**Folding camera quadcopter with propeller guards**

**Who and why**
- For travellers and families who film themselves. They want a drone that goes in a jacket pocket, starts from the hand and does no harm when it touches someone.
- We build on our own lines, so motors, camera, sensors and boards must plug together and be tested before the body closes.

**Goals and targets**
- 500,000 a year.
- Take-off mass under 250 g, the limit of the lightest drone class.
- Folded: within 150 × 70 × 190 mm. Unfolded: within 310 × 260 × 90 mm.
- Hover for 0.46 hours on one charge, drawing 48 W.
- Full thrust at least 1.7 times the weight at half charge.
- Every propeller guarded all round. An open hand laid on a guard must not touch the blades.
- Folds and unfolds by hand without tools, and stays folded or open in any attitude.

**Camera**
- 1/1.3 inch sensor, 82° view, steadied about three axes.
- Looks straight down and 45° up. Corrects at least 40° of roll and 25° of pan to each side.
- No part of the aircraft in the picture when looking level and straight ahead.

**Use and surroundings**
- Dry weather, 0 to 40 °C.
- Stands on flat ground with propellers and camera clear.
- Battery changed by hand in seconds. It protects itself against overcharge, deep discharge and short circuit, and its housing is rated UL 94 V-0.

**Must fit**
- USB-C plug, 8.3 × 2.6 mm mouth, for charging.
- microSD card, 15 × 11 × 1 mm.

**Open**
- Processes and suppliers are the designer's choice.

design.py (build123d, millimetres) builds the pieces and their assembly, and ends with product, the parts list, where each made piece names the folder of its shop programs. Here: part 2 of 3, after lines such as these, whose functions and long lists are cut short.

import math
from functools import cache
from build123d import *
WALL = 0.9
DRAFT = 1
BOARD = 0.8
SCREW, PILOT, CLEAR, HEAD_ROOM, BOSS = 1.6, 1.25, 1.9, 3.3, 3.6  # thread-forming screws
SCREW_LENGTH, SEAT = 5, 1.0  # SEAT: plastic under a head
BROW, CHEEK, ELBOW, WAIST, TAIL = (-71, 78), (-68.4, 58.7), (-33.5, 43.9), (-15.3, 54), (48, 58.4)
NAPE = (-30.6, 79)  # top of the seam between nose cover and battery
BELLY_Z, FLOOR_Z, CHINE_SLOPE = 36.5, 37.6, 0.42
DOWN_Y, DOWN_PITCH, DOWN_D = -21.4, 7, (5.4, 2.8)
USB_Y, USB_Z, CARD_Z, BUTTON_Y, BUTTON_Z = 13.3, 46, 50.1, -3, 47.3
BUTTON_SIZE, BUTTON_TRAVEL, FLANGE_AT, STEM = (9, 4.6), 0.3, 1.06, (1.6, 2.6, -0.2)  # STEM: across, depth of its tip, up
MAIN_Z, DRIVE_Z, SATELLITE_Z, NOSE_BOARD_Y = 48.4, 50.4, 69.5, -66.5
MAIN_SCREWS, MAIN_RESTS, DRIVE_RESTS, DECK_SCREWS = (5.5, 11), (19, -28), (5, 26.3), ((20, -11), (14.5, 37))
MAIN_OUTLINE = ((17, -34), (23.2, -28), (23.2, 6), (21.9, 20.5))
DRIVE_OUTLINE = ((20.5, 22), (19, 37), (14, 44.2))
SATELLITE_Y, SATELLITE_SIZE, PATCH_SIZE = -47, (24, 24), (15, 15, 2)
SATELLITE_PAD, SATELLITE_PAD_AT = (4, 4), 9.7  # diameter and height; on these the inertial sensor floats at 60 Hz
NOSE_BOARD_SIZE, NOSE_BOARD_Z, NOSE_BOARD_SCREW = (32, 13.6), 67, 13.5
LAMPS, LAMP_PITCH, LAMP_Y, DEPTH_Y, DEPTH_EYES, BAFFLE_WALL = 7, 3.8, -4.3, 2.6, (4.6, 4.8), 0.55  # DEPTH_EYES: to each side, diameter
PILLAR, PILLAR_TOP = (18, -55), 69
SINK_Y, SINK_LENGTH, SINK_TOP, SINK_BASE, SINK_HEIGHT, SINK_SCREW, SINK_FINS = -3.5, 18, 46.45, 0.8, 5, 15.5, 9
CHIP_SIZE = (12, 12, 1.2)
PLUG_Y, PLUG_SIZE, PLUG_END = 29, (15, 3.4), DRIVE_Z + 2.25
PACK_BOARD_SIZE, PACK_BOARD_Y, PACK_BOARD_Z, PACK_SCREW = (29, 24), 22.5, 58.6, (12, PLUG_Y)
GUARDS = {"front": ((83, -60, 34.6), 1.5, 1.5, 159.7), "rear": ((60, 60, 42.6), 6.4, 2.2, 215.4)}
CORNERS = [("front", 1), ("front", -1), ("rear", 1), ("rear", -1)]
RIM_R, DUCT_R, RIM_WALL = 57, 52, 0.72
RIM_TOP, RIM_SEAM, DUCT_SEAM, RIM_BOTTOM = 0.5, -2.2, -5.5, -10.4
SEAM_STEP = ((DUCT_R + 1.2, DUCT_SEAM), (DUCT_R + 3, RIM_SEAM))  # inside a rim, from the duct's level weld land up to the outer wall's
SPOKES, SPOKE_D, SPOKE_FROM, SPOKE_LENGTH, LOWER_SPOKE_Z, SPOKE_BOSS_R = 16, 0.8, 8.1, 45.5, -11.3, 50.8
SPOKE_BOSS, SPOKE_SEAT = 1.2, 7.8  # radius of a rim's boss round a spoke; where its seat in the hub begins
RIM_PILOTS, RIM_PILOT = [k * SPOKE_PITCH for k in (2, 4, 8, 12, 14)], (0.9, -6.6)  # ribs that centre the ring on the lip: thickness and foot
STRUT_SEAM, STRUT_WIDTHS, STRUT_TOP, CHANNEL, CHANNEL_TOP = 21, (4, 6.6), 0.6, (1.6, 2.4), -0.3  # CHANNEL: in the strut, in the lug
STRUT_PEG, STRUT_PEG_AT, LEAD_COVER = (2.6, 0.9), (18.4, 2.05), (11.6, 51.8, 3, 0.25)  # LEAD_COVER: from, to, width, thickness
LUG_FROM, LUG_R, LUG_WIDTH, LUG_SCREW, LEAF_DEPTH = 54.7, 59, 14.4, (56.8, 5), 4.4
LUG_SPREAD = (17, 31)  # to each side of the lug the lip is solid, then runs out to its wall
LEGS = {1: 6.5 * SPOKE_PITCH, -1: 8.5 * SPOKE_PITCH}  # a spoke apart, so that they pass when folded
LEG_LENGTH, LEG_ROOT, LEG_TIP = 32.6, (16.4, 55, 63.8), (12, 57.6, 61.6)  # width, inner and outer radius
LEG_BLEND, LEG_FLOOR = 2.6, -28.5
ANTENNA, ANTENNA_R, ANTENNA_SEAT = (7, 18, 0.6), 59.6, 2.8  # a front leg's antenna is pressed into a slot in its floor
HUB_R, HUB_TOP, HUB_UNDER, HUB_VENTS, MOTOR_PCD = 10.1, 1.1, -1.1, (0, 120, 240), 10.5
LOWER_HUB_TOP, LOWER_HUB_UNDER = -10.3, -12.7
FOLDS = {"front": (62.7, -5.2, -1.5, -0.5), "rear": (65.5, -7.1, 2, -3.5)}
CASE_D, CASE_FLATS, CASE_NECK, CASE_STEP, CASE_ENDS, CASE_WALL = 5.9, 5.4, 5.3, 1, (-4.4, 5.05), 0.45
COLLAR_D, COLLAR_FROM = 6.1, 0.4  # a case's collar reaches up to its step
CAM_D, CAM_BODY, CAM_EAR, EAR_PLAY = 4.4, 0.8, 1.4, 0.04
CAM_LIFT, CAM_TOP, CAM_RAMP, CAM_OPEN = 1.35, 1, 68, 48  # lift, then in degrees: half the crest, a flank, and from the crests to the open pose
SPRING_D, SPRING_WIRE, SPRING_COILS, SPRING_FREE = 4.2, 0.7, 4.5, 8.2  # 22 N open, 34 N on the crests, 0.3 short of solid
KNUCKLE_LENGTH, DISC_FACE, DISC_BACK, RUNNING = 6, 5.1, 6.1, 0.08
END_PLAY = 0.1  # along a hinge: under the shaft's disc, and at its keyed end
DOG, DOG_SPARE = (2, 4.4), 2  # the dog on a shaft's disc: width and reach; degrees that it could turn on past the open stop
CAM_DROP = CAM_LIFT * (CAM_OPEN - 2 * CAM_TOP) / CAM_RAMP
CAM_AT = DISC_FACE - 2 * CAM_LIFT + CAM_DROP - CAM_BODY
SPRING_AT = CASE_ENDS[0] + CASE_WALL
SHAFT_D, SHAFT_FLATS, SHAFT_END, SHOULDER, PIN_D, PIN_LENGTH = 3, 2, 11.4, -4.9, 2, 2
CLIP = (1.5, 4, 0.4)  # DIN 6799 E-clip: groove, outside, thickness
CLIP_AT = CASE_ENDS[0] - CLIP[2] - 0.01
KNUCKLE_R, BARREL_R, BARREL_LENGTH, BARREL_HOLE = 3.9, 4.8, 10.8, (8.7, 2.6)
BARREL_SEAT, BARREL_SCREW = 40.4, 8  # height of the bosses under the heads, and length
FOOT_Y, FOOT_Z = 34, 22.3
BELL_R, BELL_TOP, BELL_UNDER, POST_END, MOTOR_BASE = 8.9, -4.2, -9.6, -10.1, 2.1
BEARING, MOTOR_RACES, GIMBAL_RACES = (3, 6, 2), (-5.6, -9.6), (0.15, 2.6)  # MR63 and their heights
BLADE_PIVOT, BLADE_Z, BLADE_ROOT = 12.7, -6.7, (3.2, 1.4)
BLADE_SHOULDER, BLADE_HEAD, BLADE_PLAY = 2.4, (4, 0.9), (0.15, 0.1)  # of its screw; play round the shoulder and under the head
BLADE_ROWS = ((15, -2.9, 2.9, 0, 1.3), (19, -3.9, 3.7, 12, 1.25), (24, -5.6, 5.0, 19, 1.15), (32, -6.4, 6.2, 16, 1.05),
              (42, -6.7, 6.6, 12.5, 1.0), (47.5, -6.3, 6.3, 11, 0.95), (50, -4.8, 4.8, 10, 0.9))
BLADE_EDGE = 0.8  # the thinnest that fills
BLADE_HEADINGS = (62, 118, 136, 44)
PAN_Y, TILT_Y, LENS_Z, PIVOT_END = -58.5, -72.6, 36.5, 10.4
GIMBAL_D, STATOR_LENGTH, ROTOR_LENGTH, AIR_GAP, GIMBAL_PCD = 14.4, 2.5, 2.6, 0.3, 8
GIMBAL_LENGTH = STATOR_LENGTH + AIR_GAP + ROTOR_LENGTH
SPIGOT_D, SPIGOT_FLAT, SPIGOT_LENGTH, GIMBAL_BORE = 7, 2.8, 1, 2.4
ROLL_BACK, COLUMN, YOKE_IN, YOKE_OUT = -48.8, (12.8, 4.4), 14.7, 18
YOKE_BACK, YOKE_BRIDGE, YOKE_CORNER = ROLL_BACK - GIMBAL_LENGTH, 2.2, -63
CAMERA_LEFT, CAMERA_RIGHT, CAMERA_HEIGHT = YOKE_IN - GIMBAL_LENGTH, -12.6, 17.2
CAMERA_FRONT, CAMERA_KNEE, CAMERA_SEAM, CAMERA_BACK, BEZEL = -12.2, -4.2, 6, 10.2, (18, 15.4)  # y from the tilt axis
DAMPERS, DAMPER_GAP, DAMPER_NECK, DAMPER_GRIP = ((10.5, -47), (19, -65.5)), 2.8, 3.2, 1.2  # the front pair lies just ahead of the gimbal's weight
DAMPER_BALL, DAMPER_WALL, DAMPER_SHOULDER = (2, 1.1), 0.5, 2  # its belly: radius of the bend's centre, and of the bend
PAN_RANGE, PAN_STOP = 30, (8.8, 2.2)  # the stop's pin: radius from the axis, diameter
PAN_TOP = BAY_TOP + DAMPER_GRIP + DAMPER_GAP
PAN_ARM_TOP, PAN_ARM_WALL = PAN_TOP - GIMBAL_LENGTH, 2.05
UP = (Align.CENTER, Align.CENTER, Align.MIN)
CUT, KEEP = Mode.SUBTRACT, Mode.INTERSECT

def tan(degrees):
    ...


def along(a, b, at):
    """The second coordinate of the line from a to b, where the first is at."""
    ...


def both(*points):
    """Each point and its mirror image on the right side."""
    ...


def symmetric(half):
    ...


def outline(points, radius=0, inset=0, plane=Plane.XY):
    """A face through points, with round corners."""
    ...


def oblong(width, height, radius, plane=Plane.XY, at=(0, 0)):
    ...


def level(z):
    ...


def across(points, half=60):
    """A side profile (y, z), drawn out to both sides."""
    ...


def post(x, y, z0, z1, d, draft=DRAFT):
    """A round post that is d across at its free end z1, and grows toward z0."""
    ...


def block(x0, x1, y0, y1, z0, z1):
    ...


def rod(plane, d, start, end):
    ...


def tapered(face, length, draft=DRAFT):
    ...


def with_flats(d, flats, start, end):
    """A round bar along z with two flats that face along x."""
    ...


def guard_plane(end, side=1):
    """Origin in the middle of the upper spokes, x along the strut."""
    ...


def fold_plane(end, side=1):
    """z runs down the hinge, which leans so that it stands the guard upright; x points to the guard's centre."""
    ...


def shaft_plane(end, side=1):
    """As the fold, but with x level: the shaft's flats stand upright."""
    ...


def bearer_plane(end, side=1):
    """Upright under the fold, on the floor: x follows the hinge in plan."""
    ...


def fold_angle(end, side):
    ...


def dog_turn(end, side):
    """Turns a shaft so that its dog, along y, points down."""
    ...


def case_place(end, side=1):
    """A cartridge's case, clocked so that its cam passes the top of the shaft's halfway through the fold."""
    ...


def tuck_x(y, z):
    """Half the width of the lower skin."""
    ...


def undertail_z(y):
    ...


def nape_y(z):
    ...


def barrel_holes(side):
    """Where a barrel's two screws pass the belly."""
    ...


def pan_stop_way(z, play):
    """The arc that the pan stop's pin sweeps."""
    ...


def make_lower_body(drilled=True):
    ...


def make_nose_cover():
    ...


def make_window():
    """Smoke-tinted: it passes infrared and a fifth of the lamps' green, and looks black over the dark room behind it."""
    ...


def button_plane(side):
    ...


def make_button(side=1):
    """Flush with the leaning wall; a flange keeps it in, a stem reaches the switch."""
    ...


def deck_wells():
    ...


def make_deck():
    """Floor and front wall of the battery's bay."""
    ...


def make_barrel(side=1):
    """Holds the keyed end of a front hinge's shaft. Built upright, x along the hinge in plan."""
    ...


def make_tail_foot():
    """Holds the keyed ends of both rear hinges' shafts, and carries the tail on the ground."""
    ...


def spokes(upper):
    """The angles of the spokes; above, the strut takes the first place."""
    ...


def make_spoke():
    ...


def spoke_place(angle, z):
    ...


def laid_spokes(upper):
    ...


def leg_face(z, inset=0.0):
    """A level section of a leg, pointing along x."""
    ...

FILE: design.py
def leg_blend(leg, *rows):
    """Runs a leg's flanks into the rim. Each row is a height, the rim's radius there, the size of the blend, and how far it lies inside the flank."""
    sections = []
    for z, rim, size, inset in rows:
        half = along((RIM_SEAM, LEG_ROOT[0]), (-LEG_LENGTH, LEG_TIP[0]), min(z, RIM_SEAM)) / 2 - inset
        foot, crest = math.sqrt(rim ** 2 - (half + size) ** 2), math.sqrt(rim ** 2 - half ** 2) + size
        with BuildSketch(level(z)) as section:
            with BuildLine():
                arcs = [RadiusArc((foot, way * (half + size)), (crest, way * half), -way * 1.3 * size) for way in (1, -1)]
                Line(arcs[0] @ 1, arcs[1] @ 1)
                Polyline(arcs[0] @ 0, (foot - 0.3, half + size - 0.1), (foot - 0.3, 0.1 - half - size), arcs[1] @ 0)
            make_face()
        sections.append(section.sketch.face().outer_wire())
    return Rot(0, 0, leg) * Solid.make_loft(sections, True)


@cache
def lip_ring(inset=0.0):
    """The bell mouth, solid from its skin down to the seams; with inset, the room under it."""
    flare, nose, under = 7.0, 1.6, 2 * bool(inset)
    small = Vector(RIM_R - nose, RIM_TOP - nose)
    large = Vector(DUCT_R + flare, 0)
    large.Y = small.Y - math.sqrt((flare - nose) ** 2 - (large.X - small.X) ** 2)
    blend = small + (small - large).normalized() * (nose - inset)
    throat = large + Vector(-math.cos(0.02), math.sin(0.02)) * (flare - inset)
    with BuildPart() as ring:
        with BuildSketch(Plane.XZ):
            with BuildLine():
                RadiusArc(throat, blend, flare - inset)
                RadiusArc(blend, (RIM_R - inset, small.Y), nose - inset)
                Polyline((RIM_R - inset, small.Y), (RIM_R - inset, DUCT_SEAM - under), (throat.X, DUCT_SEAM - under), throat)
            make_face()
            if not inset:
                Polygon((RIM_R + 1, RIM_SEAM), *SEAM_STEP[::-1], (RIM_R + 1, DUCT_SEAM), align=None, mode=CUT)
        revolve(axis=Axis.Z)
    return ring.solid()


def turned(points):
    """A profile (radius, z), revolved about z."""
    return Solid.revolve(outline(points, plane=Plane.XZ), 360, Axis.Z)


def strut_face(z, start, end):
    narrow, wide = (w / 2 for w in STRUT_WIDTHS)
    rows = [(start, wide), (STRUT_SEAM + 1, wide), (STRUT_SEAM + 8, narrow), (end, narrow)] if end > STRUT_SEAM else [(start, wide), (end, wide)]
    return outline([*rows, *[(x, -y) for x, y in rows[::-1]]], plane=level(z))


def channel(start, end, width=CHANNEL[0]):
    depth = CHANNEL_TOP - DUCT_SEAM + 1
    section = symmetric([(width / 2, CHANNEL_TOP), (width / 2 + depth * tan(DRAFT), CHANNEL_TOP - depth)])
    return Solid.extrude(outline(section, plane=Plane.YZ.offset(start)), (end - start, 0, 0))


def strut_channel(start, end):
    """The way of the motor's lead; in the lug the antenna's lead joins it."""
    return [channel(start, end), channel(DUCT_R + 1, end, CHANNEL[1])]


def strut_pegs(press=0.0, end=RIM_SEAM - 1):
    """Two pegs under the hub's stub, and their slots in the strut."""
    length, width = (size + press for size in STRUT_PEG)
    return [Solid.extrude(oblong(length, width, 0.4, level(HUB_UNDER), (STRUT_PEG_AT[0], way * STRUT_PEG_AT[1])), (0, 0, end - HUB_UNDER)) for way in (1, -1)]


@cache
def make_lead_cover():
    """A strip of film that shuts the strut's channel over the propeller."""
    start, end, width, thickness = LEAD_COVER
    with BuildPart() as cover:
        extrude(oblong(end - start, width, 0.5), thickness)
    return cover.part


def strut_step():
    """The stub of the upper hub lies here."""
    return block(0, STRUT_SEAM + 0.05, -5, 5, HUB_UNDER - 0.05, 2)


def lug_screws():
    return [(LUG_SCREW[0], side * LUG_SCREW[1]) for side in (1, -1)]


def boss_bar(start, length, foot=-4.4):
    """The section of a spoke's gusset, drawn out along the spoke and a little downward."""
    half = SPOKE_BOSS + (0.15 - foot) * tan(4)
    with BuildPart() as bar:
        with BuildSketch(Plane(Vector(SPOKE_BOSS_R, 0, 0) + Vector(1, 0, -0.15) * start, x_dir=(0, 1, 0), z_dir=(1, 0, 0))):
            with BuildLine():
                top = ThreePointArc((-SPOKE_BOSS, 0.15), (0, SPOKE_BOSS), (SPOKE_BOSS, 0.15))
                Polyline(top @ 1, (half, foot), (-half, foot), top @ 0)
            make_face()
        extrude(amount=length, dir=(1, 0, -0.15))
    return bar.solid()


@cache
def spoke_boss():
    """A rounded gusset on the bell mouth, which holds one upper spoke."""
    with BuildPart() as boss:
        add(boss_bar(0, 4.9))
        add([boss_undercut(), lip_ring(RIM_WALL / 2)], mode=CUT)
    return boss.solid()


def boss_undercut():
    return turned([(40, -0.7), (SPOKE_BOSS_R - 0.1, -0.7), (DUCT_R + 0.3, -5), (DUCT_R + 0.3, -7), (40, -7)])


def rim_pilot():
    """Hangs from the lip into the ring, along its inner wall; the bevelled foot leads it in."""
    thickness, foot = RIM_PILOT
    inner = DUCT_R + RIM_WALL + 0.08
    profile = [(inner, DUCT_SEAM - 0.4), (inner + 0.4, foot), (inner + 1.2, foot), (inner + 1.4, RIM_SEAM + 0.6), (inner + 0.9, RIM_SEAM + 0.6), (inner - 0.3, DUCT_SEAM + 1), (inner - 0.3, DUCT_SEAM), (inner, DUCT_SEAM)]
    return Solid.extrude(outline(profile, plane=Plane.XZ.offset(-2)), (0, -4, 0)) & tapered(oblong(8, thickness, 0, level(foot), (inner, 0)), -foot, -DRAFT)


@cache
def make_lip(leg=None):
    """Upper half of a rim, with its strut; moulded over the ends of the upper spokes."""
    with BuildPart() as strut:
        extrude(strut_face(RIM_SEAM, HUB_R + 1.5, LUG_FROM + 0.3), STRUT_TOP - RIM_SEAM)
        chamfer([e for e in strut.edges().group_by(Axis.Z)[-1] if abs(e.center().Y) > 1], 0.5)
        add([strut_step(), *strut_pegs()], mode=CUT)
        add(tapered(oblong(1.2, STRUT_WIDTHS[0], 0, level(RIM_SEAM), (DUCT_R + 0.4, 0)), DUCT_SEAM + 0.4 - RIM_SEAM))
    with BuildPart() as lip:
        add(lip_ring())
        add(strut.part)
        if leg:
            loft([Rot(0, 0, leg) * Pos(0, 0, z - RIM_SEAM) * leg_face(RIM_SEAM, inset) for z, inset in ((RIM_SEAM, 0), (RIM_TOP - 0.8, 0.05), (RIM_TOP - 0.05, 0.7))], ruled=True)
            add(leg_blend(leg, (RIM_SEAM, RIM_R - 0.1, LEG_BLEND, 0.1), (RIM_TOP - 0.9, RIM_R - 0.3, LEG_BLEND, 0.16), (RIM_TOP - 0.15, RIM_R - 1.1, LEG_BLEND, 0.8)))
            extrude(Rot(0, 0, leg) * leg_face(RIM_SEAM, RIM_WALL), 1.7, mode=CUT)
        solid = outline(symmetric([(LUG_SPREAD[0], RIM_SEAM), (LUG_SPREAD[1], 0), (LUG_SPREAD[1], 2)]), plane=Plane.YZ.offset(30))
        add(lip_ring(RIM_WALL) - Solid.extrude(solid, (30, 0, 0)), mode=CUT)
        extrude(oblong(LUG_R - LUG_FROM, LUG_WIDTH, 1.6, level(RIM_SEAM), ((LUG_R + LUG_FROM) / 2, 0)), RIM_TOP - RIM_SEAM)
        add([Rot(0, 0, a) * rim_pilot() for a in RIM_PILOTS])
        add(strut_channel(HUB_R, LUG_R + 1), mode=CUT)
        add([post(x, y, 2, RIM_TOP - 1.3, HEAD_ROOM - 0.1, 0) for x, y in lug_screws()], mode=CUT)
        add([post(x, y, 2, -3, CLEAR - 0.1, 0) for x, y in lug_screws()], mode=CUT)
        boss = spoke_boss() - spoke_place(0, 0) * make_spoke()
        add([Rot(0, 0, a) * boss for a in spokes(True)])
    return lip.part


def ring_hollow(grow=0.0):
    wall = RIM_WALL - grow
    return turned([(RIM_R - wall, RIM_SEAM + 1), (RIM_R - wall, RIM_SEAM), (RIM_R - 0.1 - wall, -3.6), (RIM_R - 0.4 - wall, -5.5), (RIM_R - 1 - wall, -7.8),
                   (DUCT_R + 3.25 - wall, RIM_BOTTOM + wall), (DUCT_R + 0.1 + wall, RIM_BOTTOM + wall), (DUCT_R + 0.02 + wall, DUCT_SEAM), (DUCT_R + 0.02 + wall, RIM_SEAM + 1)])


def leaf_notch():
    return tapered(oblong(4, LUG_WIDTH + 0.4, 0, level(RIM_SEAM - LEAF_DEPTH - 0.1), (LUG_FROM + 1.6, 0)), 6, -DRAFT)


def leg_hollow(leg):
    """Open toward the rim's hollow at the top; the antenna's slot has a flared mouth."""
    rooms = [Pos(shift, 0, 0) * Solid.make_loft([leg_face(z, RIM_WALL + step).outer_wire() for z in (RIM_SEAM + 0.5, floor)], True)
             for shift, step, floor in ((0, 0, LEG_FLOOR), (-2.2, 0.05, -8.4))]
    width, thickness = ANTENNA[0] - 0.04, ANTENNA[2] - 0.04
    slot = Solid.make_loft([oblong(thickness + 2 * flare, width + 2 * flare, 0, level(LEG_FLOOR + z), (ANTENNA_R, 0)).outer_wire()
                            for z, flare in ((0.1, 0.5), (-0.5, 0), (-ANTENNA_SEAT, 0))], True)
    return [Rot(0, 0, leg) * room for room in (*rooms, slot)]


@cache
def make_ring(leg=None):
    """Lower half of a rim; moulded over the ends of the lower spokes, whose plane is its z = 0. Both walls are welded to the lip, which closes the rim to a tube."""
    with BuildPart() as boss:
        with BuildSketch(Plane.YZ.offset(SPOKE_BOSS_R)):
            with Locations((0, LOWER_SPOKE_Z)):
                Circle(0.95)
                Rectangle(1.88, 1.3, align=(Align.CENTER, Align.MIN))
        extrude(amount=4.2)
    with BuildPart() as ring:
        with BuildSketch(Plane.XZ):
            with BuildLine():
                skin = ThreePointArc((RIM_R, RIM_SEAM), (RIM_R - 0.4, -5.5), (DUCT_R + 3, RIM_BOTTOM))
                Polyline(skin @ 1, (DUCT_R - 0.08, RIM_BOTTOM), (DUCT_R, DUCT_SEAM), *SEAM_STEP, skin @ 0)
            make_face()
        revolve(axis=Axis.Z)
        add([Rot(0, 0, a) * boss.part for a in spokes(False)])
        add(tapered(oblong(1, 1.7, 0, level(RIM_BOTTOM), (DUCT_R, 0)), DUCT_SEAM - RIM_BOTTOM))  # a rib under the strut
        if leg:
            with BuildPart():
                loft([Rot(0, 0, leg) * leg_face(z) for z in (RIM_SEAM, -LEG_LENGTH)], ruled=True)
                fillet(edges().group_by(Axis.Z)[0], 1.1)
            add(leg_blend(leg, (RIM_SEAM, RIM_R - 0.1, LEG_BLEND, 0.1), (-6.5, RIM_R - 0.75, LEG_BLEND, 0.1), (RIM_BOTTOM + 0.4, RIM_R - 1.9, LEG_BLEND - 0.6, 0.1)))
            add(leg_hollow(leg), mode=CUT)
        add(ring_hollow(), mode=CUT)
        add(leaf_notch(), mode=CUT)
        add(laid_spokes(False), mode=CUT)
    with BuildPart() as raised:
        add(Pos(0, 0, -LOWER_SPOKE_Z) * ring.part)
    return raised.part


def hub_face(z):
    with BuildSketch(level(z)) as face:
        Circle(HUB_R)
        with PolarLocations(HUB_R - 1, SPOKES):
            Circle(1.5)
    return face.sketch.face()


def spoke_grooves(upper, z, toward):
    """A round-bottomed seat for each spoke; its flared mouth, toward the motor, leads the spoke in and holds the adhesive."""
    half = SPOKE_D / 2 + 0.05
    mouth = outline(symmetric([(half, 0), (half, toward * 0.5), (half + 0.5, toward * 1.5)]), plane=Plane.YZ.offset(SPOKE_SEAT))
    groove = rod(Plane.YZ, 2 * half, SPOKE_SEAT, HUB_R + 1) + Solid.extrude(mouth, (HUB_R + 1 - SPOKE_SEAT, 0, 0))
    return [Rot(0, 0, a) * Pos(0, 0, z) * groove for a in spokes(upper)]


def hub_channel():
    return channel(SPOKE_SEAT, STRUT_SEAM + 1)


def motor_screws():
    return [Rot(0, 0, a) * Pos(MOTOR_PCD / 2, 0, 0) for a in (60, 180, 300)]


def hub_pockets():
    """Core the upper hub out from below, between the motor's screws."""
    sector = Solid.revolve(outline([(3.5, HUB_UNDER - 1), (7.1, HUB_UNDER - 1), (7, HUB_TOP - 1.2), (3.6, HUB_TOP - 1.2)], plane=Plane.XZ), 64, Axis.Z)
    return Compound([Rot(0, 0, a - 32) * sector for a in HUB_VENTS])


@cache
def make_upper_hub():
    with BuildPart() as hub:
        extrude(hub_face(HUB_UNDER), 0.85 - HUB_UNDER)
        add(turned([(0, 0), (HUB_R - 0.4, 0), (HUB_R - 0.4, 0.85), (HUB_R - 1, HUB_TOP), (0, HUB_TOP)]))
        with BuildPart() as stub:
            extrude(strut_face(HUB_UNDER, HUB_R - 2, STRUT_SEAM - 0.05), STRUT_TOP - HUB_UNDER)
            chamfer([e for e in stub.edges().group_by(Axis.Z)[-1] if abs(e.center().Y) > 1], 0.5)
        add(strut_pegs(0.04, RIM_SEAM + 0.1))
        chamfer(hub.edges().group_by(Axis.Z)[0], 0.2)
        add([hub_channel(), hub_pockets(), *spoke_grooves(True, 0, -1)], mode=CUT)
        with BuildSketch(level(HUB_TOP)):
            Circle(2.45)
            for a in HUB_VENTS:
                SlotArc(Edge.make_circle(6.2, start_angle=a - 22, end_angle=a + 22), 1.3)
        extrude(amount=-3, mode=CUT)
        with Locations(*[Pos(0, 0, HUB_TOP) * place for place in motor_screws()]):
            CounterBoreHole(0.9, 1.7, 1.3)
    return hub.part


@cache
def make_lower_hub():
    with BuildPart() as hub:
        extrude(hub_face(LOWER_HUB_TOP), LOWER_HUB_UNDER + 0.25 - LOWER_HUB_TOP)
        add(turned([(0, -11), (HUB_R - 0.3, -11), (HUB_R - 0.3, LOWER_HUB_UNDER + 0.25), (HUB_R - 1.2, LOWER_HUB_UNDER), (0, LOWER_HUB_UNDER)]))
        add(turned([(2.8, -9), (6.9, -9), (6.7, LOWER_HUB_UNDER + 1.2), (3.0, LOWER_HUB_UNDER + 1.2)]), mode=CUT)
        add(post(0, 0, -11, POST_END, 4.6, 0))
        add(spoke_grooves(False, LOWER_SPOKE_Z, 1), mode=CUT)
        with Locations(Plane((0, 0, LOWER_HUB_UNDER), z_dir=(0, 0, -1))):
            CounterBoreHole(0.9, 1.8, 1.3)
    return hub.part


def guard_in_fold(end):
    """Takes the left guard's frame into that of its fold."""
    return Location(fold_plane(end)).inverse() * Location(guard_plane(end))


def knuckle_leaf(end):
    """Square to the guard, but its long sides are drafted along the hinge."""
    near, far = (FOLDS[end][0] - r for r in (LUG_R, LUG_FROM))
    lean = 20 * tan(DRAFT)
    sides = outline([(near, 0), (near + lean, -20), (far - lean, -20), (far, 0), (far - lean, 20), (near + lean, 20)], plane=Plane.XZ.offset(-20))
    slab = guard_in_fold(end) * block(LUG_FROM - 3, LUG_R + 3, -LUG_WIDTH / 2, LUG_WIDTH / 2, RIM_SEAM - LEAF_DEPTH, RIM_SEAM)
    return slab & Solid.extrude(sides, (0, -40, 0))


def dog_way(end):
    """The notch that the shaft's dog sweeps. Its one end is the stop of the folded guard; the other holds the shaft's flats upright until the guard is hung."""
    half, reach, fold = DOG[0] / 2 + 0.02, DOG[1] + 0.1, fold_angle(end, 1)
    down = Plane(Location(fold_plane(end)).inverse() * Location(shaft_plane(end)) * dog_turn(end, 1)).y_dir
    first, last = sorted(math.degrees(math.atan2(down.Y, down.X)) - turn for turn in (fold, -math.copysign(DOG_SPARE, fold)))
    root, tip = (math.sqrt(r ** 2 - half ** 2) for r in (CASE_NECK / 2, reach))
    at = lambda angle, x, y: Vector(x, y).rotate(Axis.Z, angle)
    with BuildPart() as way:
        with BuildSketch(level(DISC_FACE - END_PLAY)):
            with BuildLine():
                arc = ThreePointArc(at(first, tip, -half), at((first + last) / 2, reach, 0), at(last, tip, half))
                Polyline(arc @ 1, at(last, root, half), (0, 0), at(first, root, -half), arc @ 0)
            make_face()
        extrude(amount=6)
    return way.solid()


def collar_seat():
    return rod(Plane.XY, COLLAR_D + 0.05, CASE_ENDS[0], CASE_STEP)


def knuckle_bore(end):
    """The case is pressed in as far as its collar, and the shaft's disc runs in the other end: the knuckle is held between the two."""
    floor = DISC_FACE - END_PLAY
    bore = collar_seat() + with_flats(CASE_D, CASE_FLATS, CASE_STEP, floor) + rod(Plane.XY, CASE_D + RUNNING, floor, KNUCKLE_LENGTH + 5)
    return [Location(fold_plane(end)).inverse() * case_place(end) * bore, dog_way(end)]


def knuckle_drilling(end, magnet=False):
    """Mouth, diameter and depth of each hole in a knuckle's leaf, in the guard's frame."""
    return [((x, y, RIM_SEAM), PILOT, LEAF_DEPTH + 1) for x, y in lug_screws()] + [((LUG_SCREW[0], 0, RIM_SEAM), 2.6, 3.1)] * magnet


def knuckle_web(end):
    guard = Plane(guard_in_fold(end))
    reach = FOLDS[end][0] - LUG_R + 1.2
    rise = (RIM_SEAM - LEAF_DEPTH / 2 - guard.to_local_coords((0, 0, KNUCKLE_LENGTH / 2)).Z) / guard.z_dir.Y
    with BuildPart() as web:
        extrude(outline([(0, 1.6), (0, -1.6), (reach, rise - 1.6), (reach, rise + 1.6)]), KNUCKLE_LENGTH, taper=DRAFT)
        split(bisect_by=guard.offset(RIM_SEAM), keep=Keep.BOTTOM)
    return web.solid()


@cache
def make_knuckle(end="front", side=1, drilled=True):
    """Holds a hinge's cartridge; its leaf is screwed under the rim's lug. Built along the hinge."""
    holes = knuckle_drilling(end, (end, side) == CORNERS[3])
    with BuildPart() as knuckle:
        add([post(0, 0, 0, KNUCKLE_LENGTH, 2 * KNUCKLE_R - 0.2), knuckle_web(end), knuckle_leaf(end)])
        add(knuckle_bore(end), mode=CUT)
        if drilled:
            add([guard_in_fold(end) * post(x, y, z + 1, z - depth, d, 0) for (x, y, z), d, depth in holes], mode=CUT)
    return knuckle.part if side > 0 else mirror(knuckle.part, Plane.XZ)


def ear_slots():
    return block(-(CAM_EAR + EAR_PLAY) / 2, (CAM_EAR + EAR_PLAY) / 2, -CASE_D, CASE_D, CAM_AT - CAM_DROP - 0.15, KNUCKLE_LENGTH)


@cache
def make_hinge_case():
    """A flat-sided cup for the spring, with a collar, slotted for the cam's ears."""
    press = 0.04
    with BuildPart() as case:
        add([rod(Plane.XY, CASE_NECK, CASE_ENDS[0], COLLAR_FROM), rod(Plane.XY, COLLAR_D, COLLAR_FROM, CASE_STEP)])
        add(with_flats(CASE_D + press, CASE_FLATS + press, CASE_STEP, CASE_ENDS[1]))
        add([rod(Plane.XY, CAM_D + RUNNING, SPRING_AT, KNUCKLE_LENGTH), ear_slots()], mode=CUT)
        Cylinder((PIN_D + RUNNING) / 2, 20, mode=CUT)
    return case.part


@cache
def cam_lobes():
    """Two lobes with a narrow crest and helical flanks, standing on z = 0."""
    def section(angle, height):
        return Rot(0, 0, angle) * Wire.make_polygon([(0, 0.6, -0.3), (0, 3, -0.3), (0, 3, height), (0, 0.6, height)])
    with BuildPart() as lobe:
        add(Solid.make_loft([section(way * CAM_TOP, CAM_LIFT) for way in (1, -1)], True))
        add([Solid.make_loft([section(way * (CAM_TOP + CAM_RAMP * k / 8), CAM_LIFT * (1 - k / 8)) for k in range(9)]) for way in (1, -1)])
        add(rod(Plane.XY, CAM_D, -1, 2), mode=KEEP)
    return [lobe.solid(), Rot(0, 0, 180) * lobe.solid()]


@cache
def make_hinge_cam():
    """Slides in the case on two ears; the spring presses its lobes down the flanks of the shaft's, from mid-fold to either stop."""
    with BuildPart() as cam:
        Cylinder(CAM_D / 2, CAM_BODY, align=UP)
        add(with_flats(CASE_D - 0.2, CAM_EAR, 0, CAM_BODY))
        add([Pos(0, 0, CAM_BODY) * lobe for lobe in cam_lobes()])
        Cylinder((PIN_D + RUNNING) / 2, 20, mode=CUT)
    return cam.part


@cache
def make_hinge_spring():
    with BuildPart() as spring:
        Cylinder(SPRING_D / 2, CAM_AT - SPRING_AT, align=UP)
        Cylinder(SPRING_D / 2 - SPRING_WIRE, 20, mode=CUT)
    return spring.part


@cache
def make_retainer():
    groove, outside, thickness = CLIP
    with BuildPart() as clip:
        Cylinder(outside / 2, thickness, align=UP)
        add([rod(Plane.XY, groove, -1, 1), block(0, outside, -0.43 * groove, 0.43 * groove, -1, 1)], mode=CUT)
    return clip.part


@cache
def make_hinge_shaft():
    """Pin with the clip's groove, cam disc with its dog, and keyed end."""
    with BuildPart() as shaft:
        add(rod(Plane.XY, PIN_D, SHOULDER - PIN_LENGTH, DISC_FACE))
        chamfer(shaft.edges().sort_by(Axis.Z)[0], 0.3)
        add(rod(Plane.XY, CLIP[1], CLIP_AT - 0.01, CLIP_AT + CLIP[2] + 0.04) - rod(Plane.XY, CLIP[0], -9, 0), mode=CUT)
        add([rod(Plane.XY, CASE_D, DISC_FACE, DISC_BACK), with_flats(2 * DOG[1], DOG[0], DISC_FACE, DISC_BACK) & block(-9, 9, 0, 9, 0, 9)])
        add([Pos(0, 0, DISC_FACE) * Rot(180, 0, 0) * lobe for lobe in cam_lobes()])
        add(with_flats(SHAFT_D, SHAFT_FLATS, DISC_BACK, SHAFT_END))
    return shaft.part


# ---- Rotors ----

@cache
def make_motor_base():
    """Flange with the fixed post that runs through to the lower hub."""
    with BuildPart() as base:
        with BuildSketch(level(HUB_UNDER)):
            Circle(4.2)
            with Locations(*motor_screws()):
                SlotOverall(4.6, 3.6)
        extrude(amount=-MOTOR_BASE)
        add([rod(Plane.XY, 4.8, HUB_UNDER, HUB_TOP - 0.2), rod(Plane.XY, BEARING[0], POST_END, -2), rod(Plane.XY, 3.8, -3.6, -2)])
        chamfer(base.edges().sort_by(Axis.Z)[-1], 0.4)
        add([place * rod(Plane.XY, SCREW, -4, 0) for place in motor_screws()], mode=CUT)
        add(rod(Plane.XY, SCREW, POST_END, POST_END + 3.5), mode=CUT)
    return base.part


@cache
def make_winding():
    """Twelve wound teeth."""
    top = HUB_UNDER - MOTOR_BASE
    with BuildPart() as winding:
        add(turned([(3.7, top), (4.2, top), (4.2, top - 0.7), (4.9, top - 0.7), (4.9, -8), (3.7, -8)]))
        with Locations((0, 0, top - 2.95)), PolarLocations(6, 12):
            Box(2.8, 2.2, 4.3)
    return winding.part


def blade_places():
    return [Rot(0, 0, a) * Pos(BLADE_PIVOT, 0, BLADE_Z) for a in (0, 180)]


@cache
def make_bell():
    """Steel bell with its magnets, bearing tube and two lugs for the blades."""
    with BuildPart() as bell:
        add(turned([(BEARING[1] / 2, -3.6), (3.5, -3.6), (3.5, -8.9), (7.8, -8.9), (7.8, BELL_TOP), (BELL_R, BELL_TOP), (BELL_R, BELL_UNDER + 0.4), (BELL_R - 0.4, BELL_UNDER), (BEARING[1] / 2, BELL_UNDER)]))
        with BuildSketch(level(BLADE_Z)):
            SlotCenterToCenter(2 * BLADE_PIVOT, 5.4)
            Circle(BELL_R - 0.3, mode=CUT)
        extrude(amount=-2.2)
        add([place * rod(Plane.XY, SCREW, -3, 1) for place in blade_places()], mode=CUT)
    return bell.part


@cache
def make_race(outer=True):
    bore, outside, width = BEARING
    middle = (bore + outside) / 4
    with BuildPart() as race:
        Cylinder(outside / 2 if outer else middle - 0.35, width, align=UP)
        Cylinder(middle - 0.33 if outer else bore / 2, width, align=UP, mode=CUT)
    return race.part


def blade_section(radius, trailing, leading, pitch, thickness):
    """Its plane, and the heights of the mean line's ends and middle."""
    plane = Plane((radius - BLADE_PIVOT, 0, BLADE_ROOT[1] / 2), x_dir=Vector(0, 1, tan(pitch)), z_dir=(1, 0, 0))
    camber = min(pitch, 14) / 28
    return plane, [(trailing, -camber / 2), ((trailing + leading) / 2, camber / 2), (leading, -camber / 2)]


@cache
def make_blade(hand=1):
    sections = []
    for row in BLADE_ROWS:
        plane, mean = blade_section(*row)
        with BuildSketch(plane) as section:
            with BuildLine():
                upper, lower = (ThreePointArc(*[(y, z + way * t / 2) for (y, z), t in zip(mean, (BLADE_EDGE, row[4], BLADE_EDGE))]) for way in (1, -1))
                Line(upper @ 0, lower @ 0)
                Line(upper @ 1, lower @ 1)
            make_face()
        sections.append(section.sketch.face())
    with BuildPart() as blade:
        loft(sections)
        with BuildSketch():
            with Locations((0.4, 0)):
                RectangleRounded(2 * BLADE_ROOT[0] + 0.8, 2 * BLADE_ROOT[0], 2.2)
        extrude(amount=BLADE_ROOT[1])
        Cylinder((BLADE_SHOULDER + BLADE_PLAY[0]) / 2, 5, mode=CUT)
    return blade.part if hand > 0 else mirror(blade.part, Plane.XZ)


@cache
def make_blade_screw():
    """Its shoulder tightens on the bell's lug and leaves the blade free to swing."""
    (head, height), top, radius = BLADE_HEAD, BLADE_ROOT[1] + BLADE_PLAY[1], BLADE_SHOULDER / 2
    with BuildPart() as screw:
        add(turned([(0, top + height), (head / 2 - 0.4, top + height), (head / 2, top + height - 0.4), (head / 2, top), (radius, top), (radius, 0),
                    (SCREW / 2, 0), (SCREW / 2, -1.9), (SCREW / 2 - 0.2, -2.1), (0, -2.1)]))
        with Locations((0, 0, top + height)), PolarLocations(0, 2, angular_range=180):
            Box(1.7, 0.4, 1.4, mode=CUT)
    return screw.part


# ---- Gimbal. Each motor has its stator's back on z = 0 and points to +z ----

PAN = Plane((0, PAN_Y, PAN_TOP), x_dir=(1, 0, 0), z_dir=(0, 0, -1))
ROLL = Plane((0, ROLL_BACK, LENS_Z), x_dir=(1, 0, 0), z_dir=(0, -1, 0))
TILT = Plane((YOKE_IN, TILT_Y, LENS_Z), x_dir=(0, 0, 1), z_dir=(-1, 0, 0))
PIVOT = Plane((-YOKE_IN, TILT_Y, LENS_Z), x_dir=(0, 0, 1), z_dir=(1, 0, 0))
PIVOT_RACE, GLASS_Y, LENS_Y = 0.5, CAMERA_FRONT + 1.25 + WALL, CAMERA_FRONT + 4.2
TILT_RANGE, STOP_RADII, STOP_HALF, STOP_PROUD = (-130, 63), (4.3, 6), 12, 1.5  # the stop's lug spans twice STOP_HALF degrees

CAMERA = Pos(0, TILT_Y, LENS_Z)
PIN_PROFILE = [(0, -SEAT - 1), (2.2, -SEAT - 1), (2.4, -SEAT - 0.8), (2.4, -SEAT), (1.49, -SEAT), (1.49, 2.9), (1.2, 3.2), (0, 3.2)]


def stator_screws(motor=Plane.XY):
    return [Location(motor) * Pos(x, 0, 0) for x, in both((GIMBAL_PCD / 2,))]


def stator_holes(motor):
    return [rod(motor, GIMBAL_BORE + 1, -SEAT - 1, 0.5), *[place * rod(Plane.XY, CLEAR - 0.1, -SEAT - 1, 0.5) for place in stator_screws(motor)]]


def spigot(motor=Plane.XY, play=0.0, length=SPIGOT_LENGTH):
    """The rotor's pilot, with a flat that clocks the arm."""
    bar = rod(Plane.XY, SPIGOT_D + play, GIMBAL_LENGTH - 0.5, GIMBAL_LENGTH + length)
    return Location(motor) * (bar - block(SPIGOT_FLAT + play / 2, 9, -9, 9, 0, 20))


@cache
def make_gimbal_stator():
    """With its windings and Hall sensors."""
    with BuildPart() as stator:
        Cylinder(GIMBAL_D / 2, STATOR_LENGTH, align=UP)
        chamfer(stator.edges().sort_by(Axis.Z)[-1], 0.2)
        Cylinder(5.4, GIMBAL_LENGTH - 0.8, align=UP)
        add([rod(Plane.XY, 4.6, -1, 9), rod(Plane.XY, BEARING[1], GIMBAL_RACES[0], 9)], mode=CUT)
        add([place * rod(Plane.XY, SCREW, 0, STATOR_LENGTH + 0.4) for place in stator_screws()], mode=CUT)
    return stator.part


@cache
def make_gimbal_rotor():
    """Bell with its magnet ring and hollow shaft."""
    with BuildPart() as rotor:
        add(rod(Plane.XY, GIMBAL_D, STATOR_LENGTH + AIR_GAP, GIMBAL_LENGTH))
        chamfer(rotor.edges().sort_by(Axis.Z)[0], 0.2)
        add(rod(Plane.XY, 11.3, 0, GIMBAL_LENGTH - 0.6), mode=CUT)
        add([rod(Plane.XY, BEARING[0], GIMBAL_RACES[0], GIMBAL_LENGTH), spigot()])
        add(rod(Plane.XY, GIMBAL_BORE, 0, 9), mode=CUT)
    return rotor.part


@cache
def make_gimbal_base():
    """A plate on four dampers, under which the pan motor hangs."""
    (x0, y0), (x1, y1) = DAMPERS
    fore, aft = PAN_Y - 2.7, PAN_Y - 0.1
    with BuildPart() as base:
        with BuildSketch(level(PAN_TOP)):
            add(outline(symmetric([(x0, y0 + 1.5), (x0 + 1.5, y0), (9, aft + 2), (11, aft), (x1 - 1, aft), (x1 + 1.6, fore - 1), (x1 + 1.6, y1), (x1 - 2.2, y1), (x1 - 2.8, fore)])))
            with Locations((0, PAN_Y)):
                Circle(GIMBAL_D / 2)
        extrude(amount=SEAT)
        add([post(x, y, PAN_TOP, PAN_TOP + DAMPER_GRIP, DAMPER_NECK + 2 * WALL, 0) for x, y in both(*DAMPERS)])
        rib = [(0, PAN_Y - 6), (5.5, PAN_Y - 4), (7, fore + 0.6), (x1 - 1.6, fore + 0.6), (x1 - 0.6, y1 + 2.9)]
        with BuildSketch(level(PAN_TOP + SEAT)):
            with BuildLine():
                Polyline(*symmetric(rib[::-1]))
                offset(amount=WALL / 2, side=Side.BOTH)
            make_face()
        extrude(amount=2)
        add([*stator_holes(PAN), pan_stop_way(PAN_TOP - 1, 0.06)], mode=CUT)
        extrude(oblong(GIMBAL_BORE + 1, 9.6, 1.2, level(PAN_TOP), (0, PAN_Y)), SEAT, mode=CUT)  # the harness's plug passes here
        add([post(x, y, PAN_TOP - 1, PAN_TOP + 2, DAMPER_NECK, 0) for x, y in both(*DAMPERS)], mode=CUT)
    return base.part


@cache
def make_damper():
    """A hollow ball with a button at each end. Of 40 Shore A it gives 0.45 N/mm, and the gimbal floats under 50 Hz."""
    (centre, bend), neck, bore = DAMPER_BALL, DAMPER_GAP / 2 + DAMPER_GRIP, DAMPER_NECK / 2 - DAMPER_WALL
    with BuildPart() as damper:
        with BuildSketch(Plane.XZ):
            with BuildLine():
                outside, inside = (CenterArc((centre, 0), radius, 0, 90) for radius in (bend, bend - DAMPER_WALL))
                Polyline(outside @ 1, (DAMPER_SHOULDER, DAMPER_GAP / 2), (DAMPER_NECK / 2, DAMPER_GAP / 2), (DAMPER_NECK / 2, neck), (DAMPER_NECK / 2 + 0.5, neck),
                         (DAMPER_NECK / 2 + 0.1, neck + 0.7), (bore, neck + 0.7), (bore, bend - DAMPER_WALL), inside @ 1)
                mirror(about=Plane.XZ)
            make_face()
        revolve(axis=Axis.Z)
    return damper.part


def under_pan_arm(y):
    return PAN_ARM_TOP - PAN_ARM_WALL - (y - PAN_Y) * tan(DRAFT)


@cache
def make_pan_arm():
    """Hangs on the pan motor, reaches back, and carries the roll motor."""
    width, depth = COLUMN
    back, radius = ROLL_BACK + depth, GIMBAL_D / 2
    with BuildPart() as arm:
        with BuildSketch(ROLL):
            Circle(radius - 0.2)
            add(outline(symmetric([(width / 2, 0), (width / 2, under_pan_arm(ROLL_BACK) - LENS_Z)])))
        extrude(amount=-depth, taper=DRAFT)
        loft([outline(symmetric([(width / 2 - (y - ROLL_BACK) * tan(DRAFT), z) for z in (under_pan_arm(y), PAN_ARM_TOP)]), plane=Plane.XZ.offset(-y))
              for y in (PAN_Y, back)], ruled=True)
        add(Pos(0, PAN_Y, PAN_ARM_TOP) * turned([(0, 0), (radius, 0), (radius, -0.5), (radius - 1.9, -2.4), (0, -2.4)]))
        add(across([(y, under_pan_arm(y)) for y in (-70, ROLL_BACK)] + [(ROLL_BACK, 48), (-70, 48)]), mode=CUT)
        with BuildSketch(ROLL.offset(-SEAT)):
            Circle(width / 2 - 0.7)
            add(outline(symmetric([(width / 2 - 1.1, 0), (width / 2 - 1.1, PAN_ARM_TOP - 1.4 - LENS_Z)])))
        extrude(amount=-depth, taper=-DRAFT, mode=CUT)
        add(post(0, PAN_Y + PAN_STOP[0], PAN_ARM_TOP, PAN_TOP + SEAT + 0.5, PAN_STOP[1]))  # the pin of the end stops
        add([spigot(PAN, 0.08, SPIGOT_LENGTH + 0.05), rod(PAN, GIMBAL_BORE + 0.4, 0, 9), *stator_holes(ROLL), block(-1.6, 1.6, ROLL_BACK - 1, back, 50, 52)], mode=CUT)
    return arm.part


def arm_profile(side, plane, length, inset=0.0):
    """Side view of a yoke arm, x aft from the tilt axis: round at the motor or the pivot, and widening to the bridge."""
    radius = (GIMBAL_D if side > 0 else PIVOT_END) / 2
    slope = math.atan2(GIMBAL_D / 2 + 0.3 - radius, YOKE_BACK - TILT_Y - YOKE_BRIDGE * (side < 0))
    x, y = (inset - radius) * math.sin(slope), (radius - inset) * math.cos(slope)
    with BuildSketch(plane) as profile:
        with BuildLine():
            ThreePointArc((x, y), (inset - radius, 0), (x, -y))
            Polyline((x, y), *[(length, way * (y + (length - x) * math.tan(slope))) for way in (1, -1)], (x, -y))
        make_face()
    return profile.sketch.face()


def arm_recess(side, play=0.0):
    """Outline of the room under a yoke arm's cover: screws and harness lie in the left one, the pin's head in the right."""
    plane = Plane((side * YOKE_OUT, TILT_Y, LENS_Z), x_dir=(0, 1, 0), z_dir=(side, 0, 0))
    return arm_profile(side, plane, YOKE_CORNER - TILT_Y - 0.8 - play, 0.85 + play)


def arm_pockets(side):
    """Cover seat, room and holes of one arm."""
    face, inward = arm_recess(side), Vector(-side, 0, 0)
    harness = block(side * (YOKE_IN - 3), side * YOKE_OUT, YOKE_CORNER - 2.9, YOKE_CORNER - 0.9, LENS_Z - 1.5, LENS_Z + 1.5)
    holes = [*stator_holes(TILT), harness] if side > 0 else [rod(PIVOT, BEARING[0] + 0.1, -3, 1)]
    return [Solid.extrude(face, inward * 0.85), Solid.extrude(arm_recess(side, 0.6), inward * (YOKE_OUT - YOKE_IN - SEAT)), *holes]


def yoke_gap(z, grow):
    half = [(7.8, YOKE_BACK - YOKE_BRIDGE), (YOKE_IN, YOKE_CORNER - 0.4), (YOKE_IN, -90)]
    return outline(symmetric(half), inset=-grow, plane=level(LENS_Z + z))


def tilt_stop():
    """A lug inside the right arm, behind the pivot."""
    corners = [(way * r * tan(STOP_HALF), -r) for r, way in zip((*STOP_RADII, *STOP_RADII[::-1]), (1, 1, -1, -1))]
    return Solid.extrude(outline(corners, plane=PIVOT.offset(-0.3)), PIVOT.z_dir * (STOP_PROUD + 0.3))


@cache
def make_yoke():
    """Turns on the roll motor and carries the camera between its arms. Their inner faces are flat in the middle."""
    with BuildPart() as yoke:
        extrude(outline(symmetric([(9, YOKE_BACK), (YOKE_OUT, YOKE_CORNER), (YOKE_OUT, -85)]), plane=level(LENS_Z - 12)), 24)
        for side, reach in ((1, 60), (-1, 29)):
            plane = Plane((-30, TILT_Y, LENS_Z), x_dir=(0, 1, 0), z_dir=(1, 0, 0))
            add(block(-30, reach - 30, -90, -40, 20, 50) - Solid.extrude(arm_profile(side, plane, 25), (reach, 0, 0)), mode=CUT)
        fillet([e for f in yoke.faces().filter_by(Axis.X) for e in f.edges() if e.center().Y < YOKE_CORNER - 1], 0.45)
        add(rod(ROLL, 17.8, GIMBAL_LENGTH, GIMBAL_LENGTH + YOKE_BRIDGE).moved(Pos(0, 0, 0.6)) - block(-12, 12, -70, -40, 20, LENS_Z + 4))
        loft([yoke_gap(z, max(0, abs(z) - 2.5) * tan(0.8)) for z in (-13, -2.5, 2.5, 13)], ruled=True, mode=CUT)
        add(tilt_stop())
        add([spigot(ROLL, 0.08, SPIGOT_LENGTH + 0.05), rod(ROLL, 3.4, 0, 9), *arm_pockets(1), *arm_pockets(-1)], mode=CUT)
    return yoke.part


@cache
def make_arm_cover(side=1):
    with BuildPart() as cover:
        extrude(Location(TILT if side > 0 else PIVOT).inverse() * arm_recess(side, 0.06), -0.8)
    return cover.part


def camera_face(y, inset=0.0):
    """A section of the camera's housing, y from the tilt axis."""
    grown = min((y - CAMERA_FRONT) / (CAMERA_KNEE - CAMERA_FRONT), 1) ** 0.8 if y > CAMERA_FRONT else 0
    draft = (CAMERA_SEAM - y) * tan(0.7) * grown if y < CAMERA_SEAM else (y - CAMERA_SEAM) ** 2 / 9
    right = along((0, -BEZEL[0] / 2), (1, CAMERA_RIGHT), grown) + inset + draft
    left = along((0, BEZEL[0] / 2), (1, CAMERA_LEFT), grown) - inset - draft
    height = along((0, BEZEL[1]), (1, CAMERA_HEIGHT), grown) - 2 * (inset + draft)
    return oblong(left - right, height, 3.4 - 1.4 * grown - inset, Plane.XZ.offset(-y), ((left + right) / 2, 0))


def camera_room(inset=WALL):
    return Solid.make_loft([camera_face(y, inset).outer_wire() for y in (CAMERA_FRONT + 1.2 + inset, CAMERA_FRONT + 4.5, CAMERA_KNEE, CAMERA_SEAM)], True)


def camera_seats(side):
    """The seat of the tilt motor's rotor on the left, that of the pivot's bearing on the right."""
    home = CAMERA.inverse()
    return home * spigot(TILT, 0.08, SPIGOT_LENGTH + 0.3) if side > 0 else home * (rod(PIVOT, BEARING[1] + 0.06, 0, PIVOT_RACE + BEARING[2]) + rod(PIVOT, 4.6, 0, 5))


def stop_way():
    """The part of the right boss that the stop's lug sweeps."""
    sweep = TILT_RANGE[1] - TILT_RANGE[0] + 2 * STOP_HALF + 0.2
    section = outline([(STOP_RADII[0] - 0.3, 0), (7, 0), (7, STOP_PROUD + 0.2), (STOP_RADII[0] - 0.3, STOP_PROUD + 0.2)], plane=Plane.XZ)
    return CAMERA.inverse() * Location(PIVOT) * Rot(0, 0, 270 + TILT_RANGE[0] - STOP_HALF - 0.1) * Solid.revolve(section, sweep, Axis.Z)


@cache
def make_camera_shell():
    front = Plane.XZ.offset(-CAMERA_FRONT)
    with BuildPart() as shell:
        loft([camera_face(y) for y in (CAMERA_FRONT, CAMERA_FRONT + 2, CAMERA_FRONT + 4.5, CAMERA_KNEE, CAMERA_SEAM)], ruled=True)
        fillet(shell.edges().group_by(Axis.Y)[0], 0.7)
        add(CAMERA.inverse() * rod(TILT, GIMBAL_D - 3, GIMBAL_LENGTH, GIMBAL_LENGTH + 0.6))
        add(CAMERA.inverse() * rod(PIVOT, 11, 0.4, YOKE_IN + CAMERA_RIGHT + 0.7))
        add([camera_room(), camera_seats(1), camera_seats(-1), stop_way()], mode=CUT)
        extrude(oblong(15.6, 12.4, 2.4, front), -1.2, taper=12, mode=CUT)
        extrude(oblong(11, 8.4, 1.8, front), -4, mode=CUT)
    return shell.part


@cache
def make_camera_back():
    with BuildPart() as back:
        loft([camera_face(y) for y in (CAMERA_SEAM, CAMERA_SEAM + 1.5, CAMERA_SEAM + 3, CAMERA_BACK)], ruled=True)
        extrude(camera_face(CAMERA_SEAM, WALL + 0.08), 0.9)  # a lip that locates it
        loft([Pos(0, -1, 0) * camera_face(CAMERA_SEAM, 1.8), *[camera_face(y, 1.8 - (y - CAMERA_SEAM) / 8) for y in (CAMERA_SEAM + 1.5, CAMERA_BACK - WALL)]], ruled=True, mode=CUT)
    return back.part


@cache
def make_cover_glass():
    with BuildPart() as glass:
        extrude(oblong(13, 10.4, 2, Plane.XZ.offset(-GLASS_Y)), -0.5)
    return glass.part


@cache
def make_camera_module():
    """1/1.3 inch sensor, f/1.7 lens and inertial sensor; a groove leads the harness to the socket on its back."""
    with BuildPart() as module:
        extrude(oblong(14.8, CAMERA_HEIGHT - 2 * WALL - 0.26, 1.2, Plane.XZ.offset(1)), -(CAMERA_SEAM - 0.2))
        add(rod(Plane.XZ, 11.6, 1, 7))
        add(rod(Plane.XZ, 9.4, 7, -GLASS_Y - 0.55))
        add([rod(Plane.XZ, 7, -LENS_Y, -GLASS_Y), block(6, 8, -1.5, CAMERA_SEAM, -1.3, 1.3)], mode=CUT)
        add(block(-4, 2, CAMERA_SEAM - 1.2, CAMERA_SEAM - 0.2, -1.2, 1.2))
    return module.part


@cache
def make_lens():
    with BuildPart() as lens:
        with BuildSketch():
            with BuildLine():
                edge = Polyline((3.5, LENS_Y - 0.6), (3.5, LENS_Y), (0, LENS_Y), (0, LENS_Y - 1.4))
                TangentArc(edge @ 1, edge @ 0, tangent=(1, 0))
            make_face()
        revolve(axis=Axis.Y)
    return lens.part


@cache
def make_pivot_pin():
    """Bonded in the yoke's right arm and in the camera's bearing."""
    with BuildPart() as pin:
        add(turned(PIN_PROFILE))
    return pin.part



def bare_board(face, holes=()):
    with BuildPart() as board:
        extrude(face, BOARD)
        if holes:
            with Locations(*holes):
                Hole(CLEAR / 2)
    return board.part


BOARD_CORNER = 1
MAIN_HOLES, DRIVE_HOLES = both(MAIN_SCREWS, DECK_SCREWS[0]), both(DECK_SCREWS[1])
PACK_HOLES, NOSE_HOLES = both((PACK_SCREW[0], PACK_SCREW[1] - PACK_BOARD_Y)), both((NOSE_BOARD_SCREW, 0))
SATELLITE_PADS = both((SATELLITE_PAD_AT, SATELLITE_PAD_AT), (SATELLITE_PAD_AT, -SATELLITE_PAD_AT))
MAIN, DRIVE = Pos(0, 0, MAIN_Z), Pos(0, 0, DRIVE_Z)
SATELLITE, PACK = Pos(0, SATELLITE_Y, SATELLITE_Z), Pos(0, PACK_BOARD_Y, PACK_BOARD_Z)
NOSE = Location(Plane((0, NOSE_BOARD_Y, NOSE_BOARD_Z), x_dir=(1, 0, 0), z_dir=(0, -1, 0)))
SWITCH_X, BUTTON_PAD, WAKE_SENSOR = 20.9, 0.6, (-13.5, 27.7)  # the pad's foam takes up the tolerances between button and switch
# The mouths of the sockets stand square to the wall in plan, so that a plug seats and a card lies flush
PORT_TURN, CARD_DEPTH, CARD_PUSH = 8.5, 13.3, 1.3
USB, CARD = (Pos(tuck_x(USB_Y, z) + out, USB_Y) * Rot(0, 0, PORT_TURN) for z, out in ((USB_Z, 0.2), (CARD_Z, CARD_DEPTH - 15)))
# Where the leads plug in; the sockets of the main and the drive board are all on top
MAIN_PORTS = {"gimbal": (0, -30.5), "nose": (-10.5, -30.5), "satellite": (10.5, -30.5), "drive": (-2, 17.5), "down": (-14, -15.5), "speaker": (-11.5, 16.8)}
LEG_PORT, BULKHEAD_PORT = (19.5, -24.5), (19, -19)
DRIVE_PORT, WAKE_PORT, MOTOR_PORTS, MOTOR_PITCH = (-2, 24.1), (-12, 41.6), both((13.6, 28), (4.5, 36.3)), 2
SATELLITE_PORT, NOSE_PORT, CELL_PADS = (0, 9), (-6, -1), ((-7.3, 10), (0, 10.3), (7.3, 10))


@cache
def make_main_board():
    return bare_board(outline(symmetric(MAIN_OUTLINE), BOARD_CORNER), MAIN_HOLES)


@cache
def make_drive_board():
    return bare_board(outline(symmetric(DRIVE_OUTLINE), BOARD_CORNER), DRIVE_HOLES)


@cache
def make_satellite_board():
    return bare_board(oblong(*SATELLITE_SIZE, BOARD_CORNER))


@cache
def make_nose_board():
    return bare_board(oblong(*NOSE_BOARD_SIZE, BOARD_CORNER), NOSE_HOLES)


@cache
def make_pack_board():
    return bare_board(oblong(*PACK_BOARD_SIZE, BOARD_CORNER), PACK_HOLES)


@cache
def make_slab(width, length, height, radius=0.3):
    """A bought part that is a plain block, standing on z = 0."""
    with BuildPart() as slab:
        extrude(oblong(width, length, radius), height)
    return slab.part


@cache
def make_usb_socket():
    """USB-C receptacle: mouth 8.34 x 2.56, facing +z."""
    with BuildPart() as socket:
        extrude(oblong(8.94, 3.16, 1.4), -7.3)
        extrude(oblong(8.34, 2.56, 1.2), -6.2, mode=CUT)
        add(block(-3.35, 3.35, -0.35, 0.35, -6.3, -1.8))
        add(block(-3.5, 3.5, 1.3, MAIN_Z - USB_Z, -7, -2.6))
    return socket.part


@cache
def make_card_socket():
    """For a microSD card of 11 x 15 x 1, mouth toward +x. Pushed in by CARD_PUSH, the card springs out; the slider behind it isn't drawn"""
    with BuildPart() as socket:
        add(block(-CARD_DEPTH - CARD_PUSH - 0.6, 0, -6.4, 6.4, 0, 1.7))
        add(block(-CARD_DEPTH - CARD_PUSH, 0, -5.6, 5.6, 0.35, 1.45), mode=CUT)
    return socket.part


@cache
def make_switch():
    """Side-push tactile switch under the board, open toward +x."""
    with BuildPart() as switch:
        add(block(-1.4, 1.4, -2.3, 2.3, -2, 0))
        add(block(-BUTTON_TRAVEL, 2, -0.92, 0.92, -1.72, -0.68), mode=CUT)
    return switch.part


@cache
def make_plunger():
    with BuildPart() as plunger:
        add(block(0, tuck_x(BUTTON_Y, BUTTON_Z) - STEM[1] - BUTTON_PAD - SWITCH_X, -0.9, 0.9, -1.7, -0.7))
    return plunger.part


@cache
def make_battery_socket():
    with BuildPart() as socket:
        extrude(oblong(PLUG_SIZE[0] + 2, PLUG_SIZE[1] + 2, 0.5), 4.6)
        extrude(oblong(PLUG_SIZE[0] + 0.3, PLUG_SIZE[1] + 0.3, 0.3, level(1.15)), 4, mode=CUT)
        chamfer(socket.faces().sort_by(Axis.Z)[-1].inner_wires()[0].edges(), 0.6)
    return socket.part


@cache
def make_depth_module():
    with BuildPart() as module:
        extrude(oblong(19, 6.4, 0.6), 3)
        with Locations(*both((DEPTH_EYES[0], 0, 3))):
            Cylinder(DEPTH_EYES[1] / 2, 1.4, align=UP)
    return module.part


@cache
def make_down_module():
    """A camera between the sender and the receiver of an infrared range finder."""
    with BuildPart() as module:
        extrude(oblong(21, 7.4, 0.6), 4.5)
        for x, d in ((DOWN_PITCH, DOWN_D[0]), (0, DOWN_D[1]), (-DOWN_PITCH, DOWN_D[0])):
            add(post(x, 0, 0, BELLY_Z - FLOOR_Z, d - 0.2, 0))
    return module.part


def sink_section():
    """The extrusion's section: a base with fins that hang into the air stream."""
    points = [(SINK_SCREW + 2, 0), (SINK_SCREW + 2, -SINK_BASE)]
    for k in range(SINK_FINS // 2, -1, -1):
        points += [(3 * k + 0.4, -SINK_BASE), (3 * k + 0.35, -SINK_HEIGHT), *[(3 * k - 0.35, -SINK_HEIGHT), (3 * k - 0.4, -SINK_BASE)] * bool(k)]
    return symmetric(points)


@cache
def make_heat_sink():
    with BuildPart() as sink:
        extrude(outline(sink_section(), plane=Plane.XZ), SINK_LENGTH / 2, both=True)
        with Locations(*both((SINK_SCREW, 0))):
            Hole(CLEAR / 2)
    return sink.part


@cache
def make_thermal_pad():
    with BuildPart() as pad:
        extrude(oblong(*CHIP_SIZE[:2], 1), MAIN_Z - CHIP_SIZE[2] - SINK_TOP)
    return pad.part


@cache
def make_disc(d, height):
    with BuildPart() as disc:
        Cylinder(d / 2, height, align=UP)
    return disc.part


@cache
def make_screw(head, length, point):
    """Pan head with a cross recess."""
    with BuildPart() as screw:
        add(turned([(0, 1.3), (head / 2 - 0.55, 1.3), (head / 2, 0.7), (head / 2, 0), (SCREW / 2, 0), (SCREW / 2, point - length), (max(0.15, SCREW / 2 - point), -length), (0, -length)]))
        with Locations((0, 0, 1.3)), PolarLocations(0, 2, angular_range=180):
            Box(1.7, 0.4, 1.4, mode=CUT)
    return screw.part


def antenna_in_leg(side):
    middle = (ANTENNA_R - ANTENNA[2] / 2, 0, LEG_FLOOR - ANTENNA_SEAT + ANTENNA[1] / 2)
    return Location(guard_plane("front", side)) * Rot(0, 0, LEGS[side]) * Location(Plane(middle, x_dir=(0, 1, 0), z_dir=(1, 0, 0)))


def antenna_on_bulkhead(side):
    up = Vector(0, NAPE[0] - WAIST[0], NAPE[1] - WAIST[1])
    return Location(Plane((side * 17, nape_y(65) - 0.23 - 1.2 * WALL, 65), x_dir=(1, 0, 0), z_dir=Vector(1, 0, 0).cross(up)))


if __name__ == "__main__":
    guard_planes = [guard_plane(*corner) for corner in CORNERS]
    guards = [Location(plane) for plane in guard_planes]
    rotors = [g * Rot(0, 0, heading - 90 - side * (GUARDS[end][3] - 90)) for g, heading, (end, side) in zip(guards, BLADE_HEADINGS, CORNERS)]
    folds, cases = [Location(fold_plane(*corner)) for corner in CORNERS], [case_place(*corner) for corner in CORNERS]
    motors = [Location(plane) for plane in (PAN, ROLL, TILT)]
    switches = [MAIN * Pos(side * SWITCH_X, BUTTON_Y) * Rot(0, 0, 90 - 90 * side) for side in (1, -1)]
    over = Rot(180, 0, 0)
    tapping, machine = make_screw(3, SCREW_LENGTH, 1.28), make_screw(3.2, 3, 0.2)
    antenna = make_slab(*ANTENNA)
    assembly = Compound(children=[
        Location() * make_lower_body(),  # Lower body-1
        Location() * make_nose_cover(),  # Nose cover-1
        Location() * make_window(),  # Window-1
        Location() * make_deck(),  # Deck-1
        Location(button_plane(1)) * make_button(1),  # Left button-1
        Location(button_plane(-1)) * make_button(-1),  # Right button-1
        *[Location(button_plane(side)) * Pos(0, side * STEM[2], -STEM[1] - BUTTON_PAD) * make_disc(STEM[0], BUTTON_PAD) for side in (1, -1)],  # Button pad
        *[Location(bearer_plane("front", side)) * make_barrel() for side in (1, -1)],  # Hinge barrel
        Location() * make_tail_foot(),  # Tail foot-1
        Pos(0, FOOT_Y, FOOT_Z - 0.8) * make_disc(7, 0.8),  # Foot pad-1
        *[Pos(hole) * make_screw(3, BARREL_SCREW, 1.28) for side in (1, -1) for hole in barrel_holes(side)],  # Barrel screw
        Pos(0, FOOT_Y, undertail_z(FOOT_Y) - 1.4) * over * tapping,  # Foot screw-1
        *[Pos(x, y, z + SEAT) * tapping for x, y, z in deck_wells()],  # Deck screw
        *[Pos(x, y, PILLAR_TOP - SEAT) * over * tapping for x, y in both(PILLAR)],  # Cover screw
        MAIN * make_main_board(),  # Main board-1
        MAIN * Pos(0, SINK_Y, -CHIP_SIZE[2]) * make_slab(*CHIP_SIZE),  # Processor-1
        USB * Location(Plane((0, 0, USB_Z), x_dir=(0, 1, 0), z_dir=(1, 0, 0))) * make_usb_socket(),  # USB socket-1
        MAIN * CARD * Pos(0, 0, BOARD) * make_card_socket(),  # Card socket-1
        *[place * make_switch() for place in switches],  # Switch
        *[place * make_plunger() for place in switches],  # Switch plunger
        *[MAIN * Pos(x, y, BOARD) * tapping for x, y in both(MAIN_SCREWS)],  # Main board screw
        Pos(0, SINK_Y, SINK_TOP) * make_heat_sink(),  # Heat sink-1
        Pos(0, SINK_Y, SINK_TOP) * make_thermal_pad(),  # Thermal pad-1
        *[Pos(x, y, SINK_TOP) * tapping for x, y in both((SINK_SCREW, SINK_Y))],  # Sink screw
        DRIVE * make_drive_board(),  # Drive board-1
        DRIVE * Pos(0, PLUG_Y, BOARD) * make_battery_socket(),  # Battery socket-1
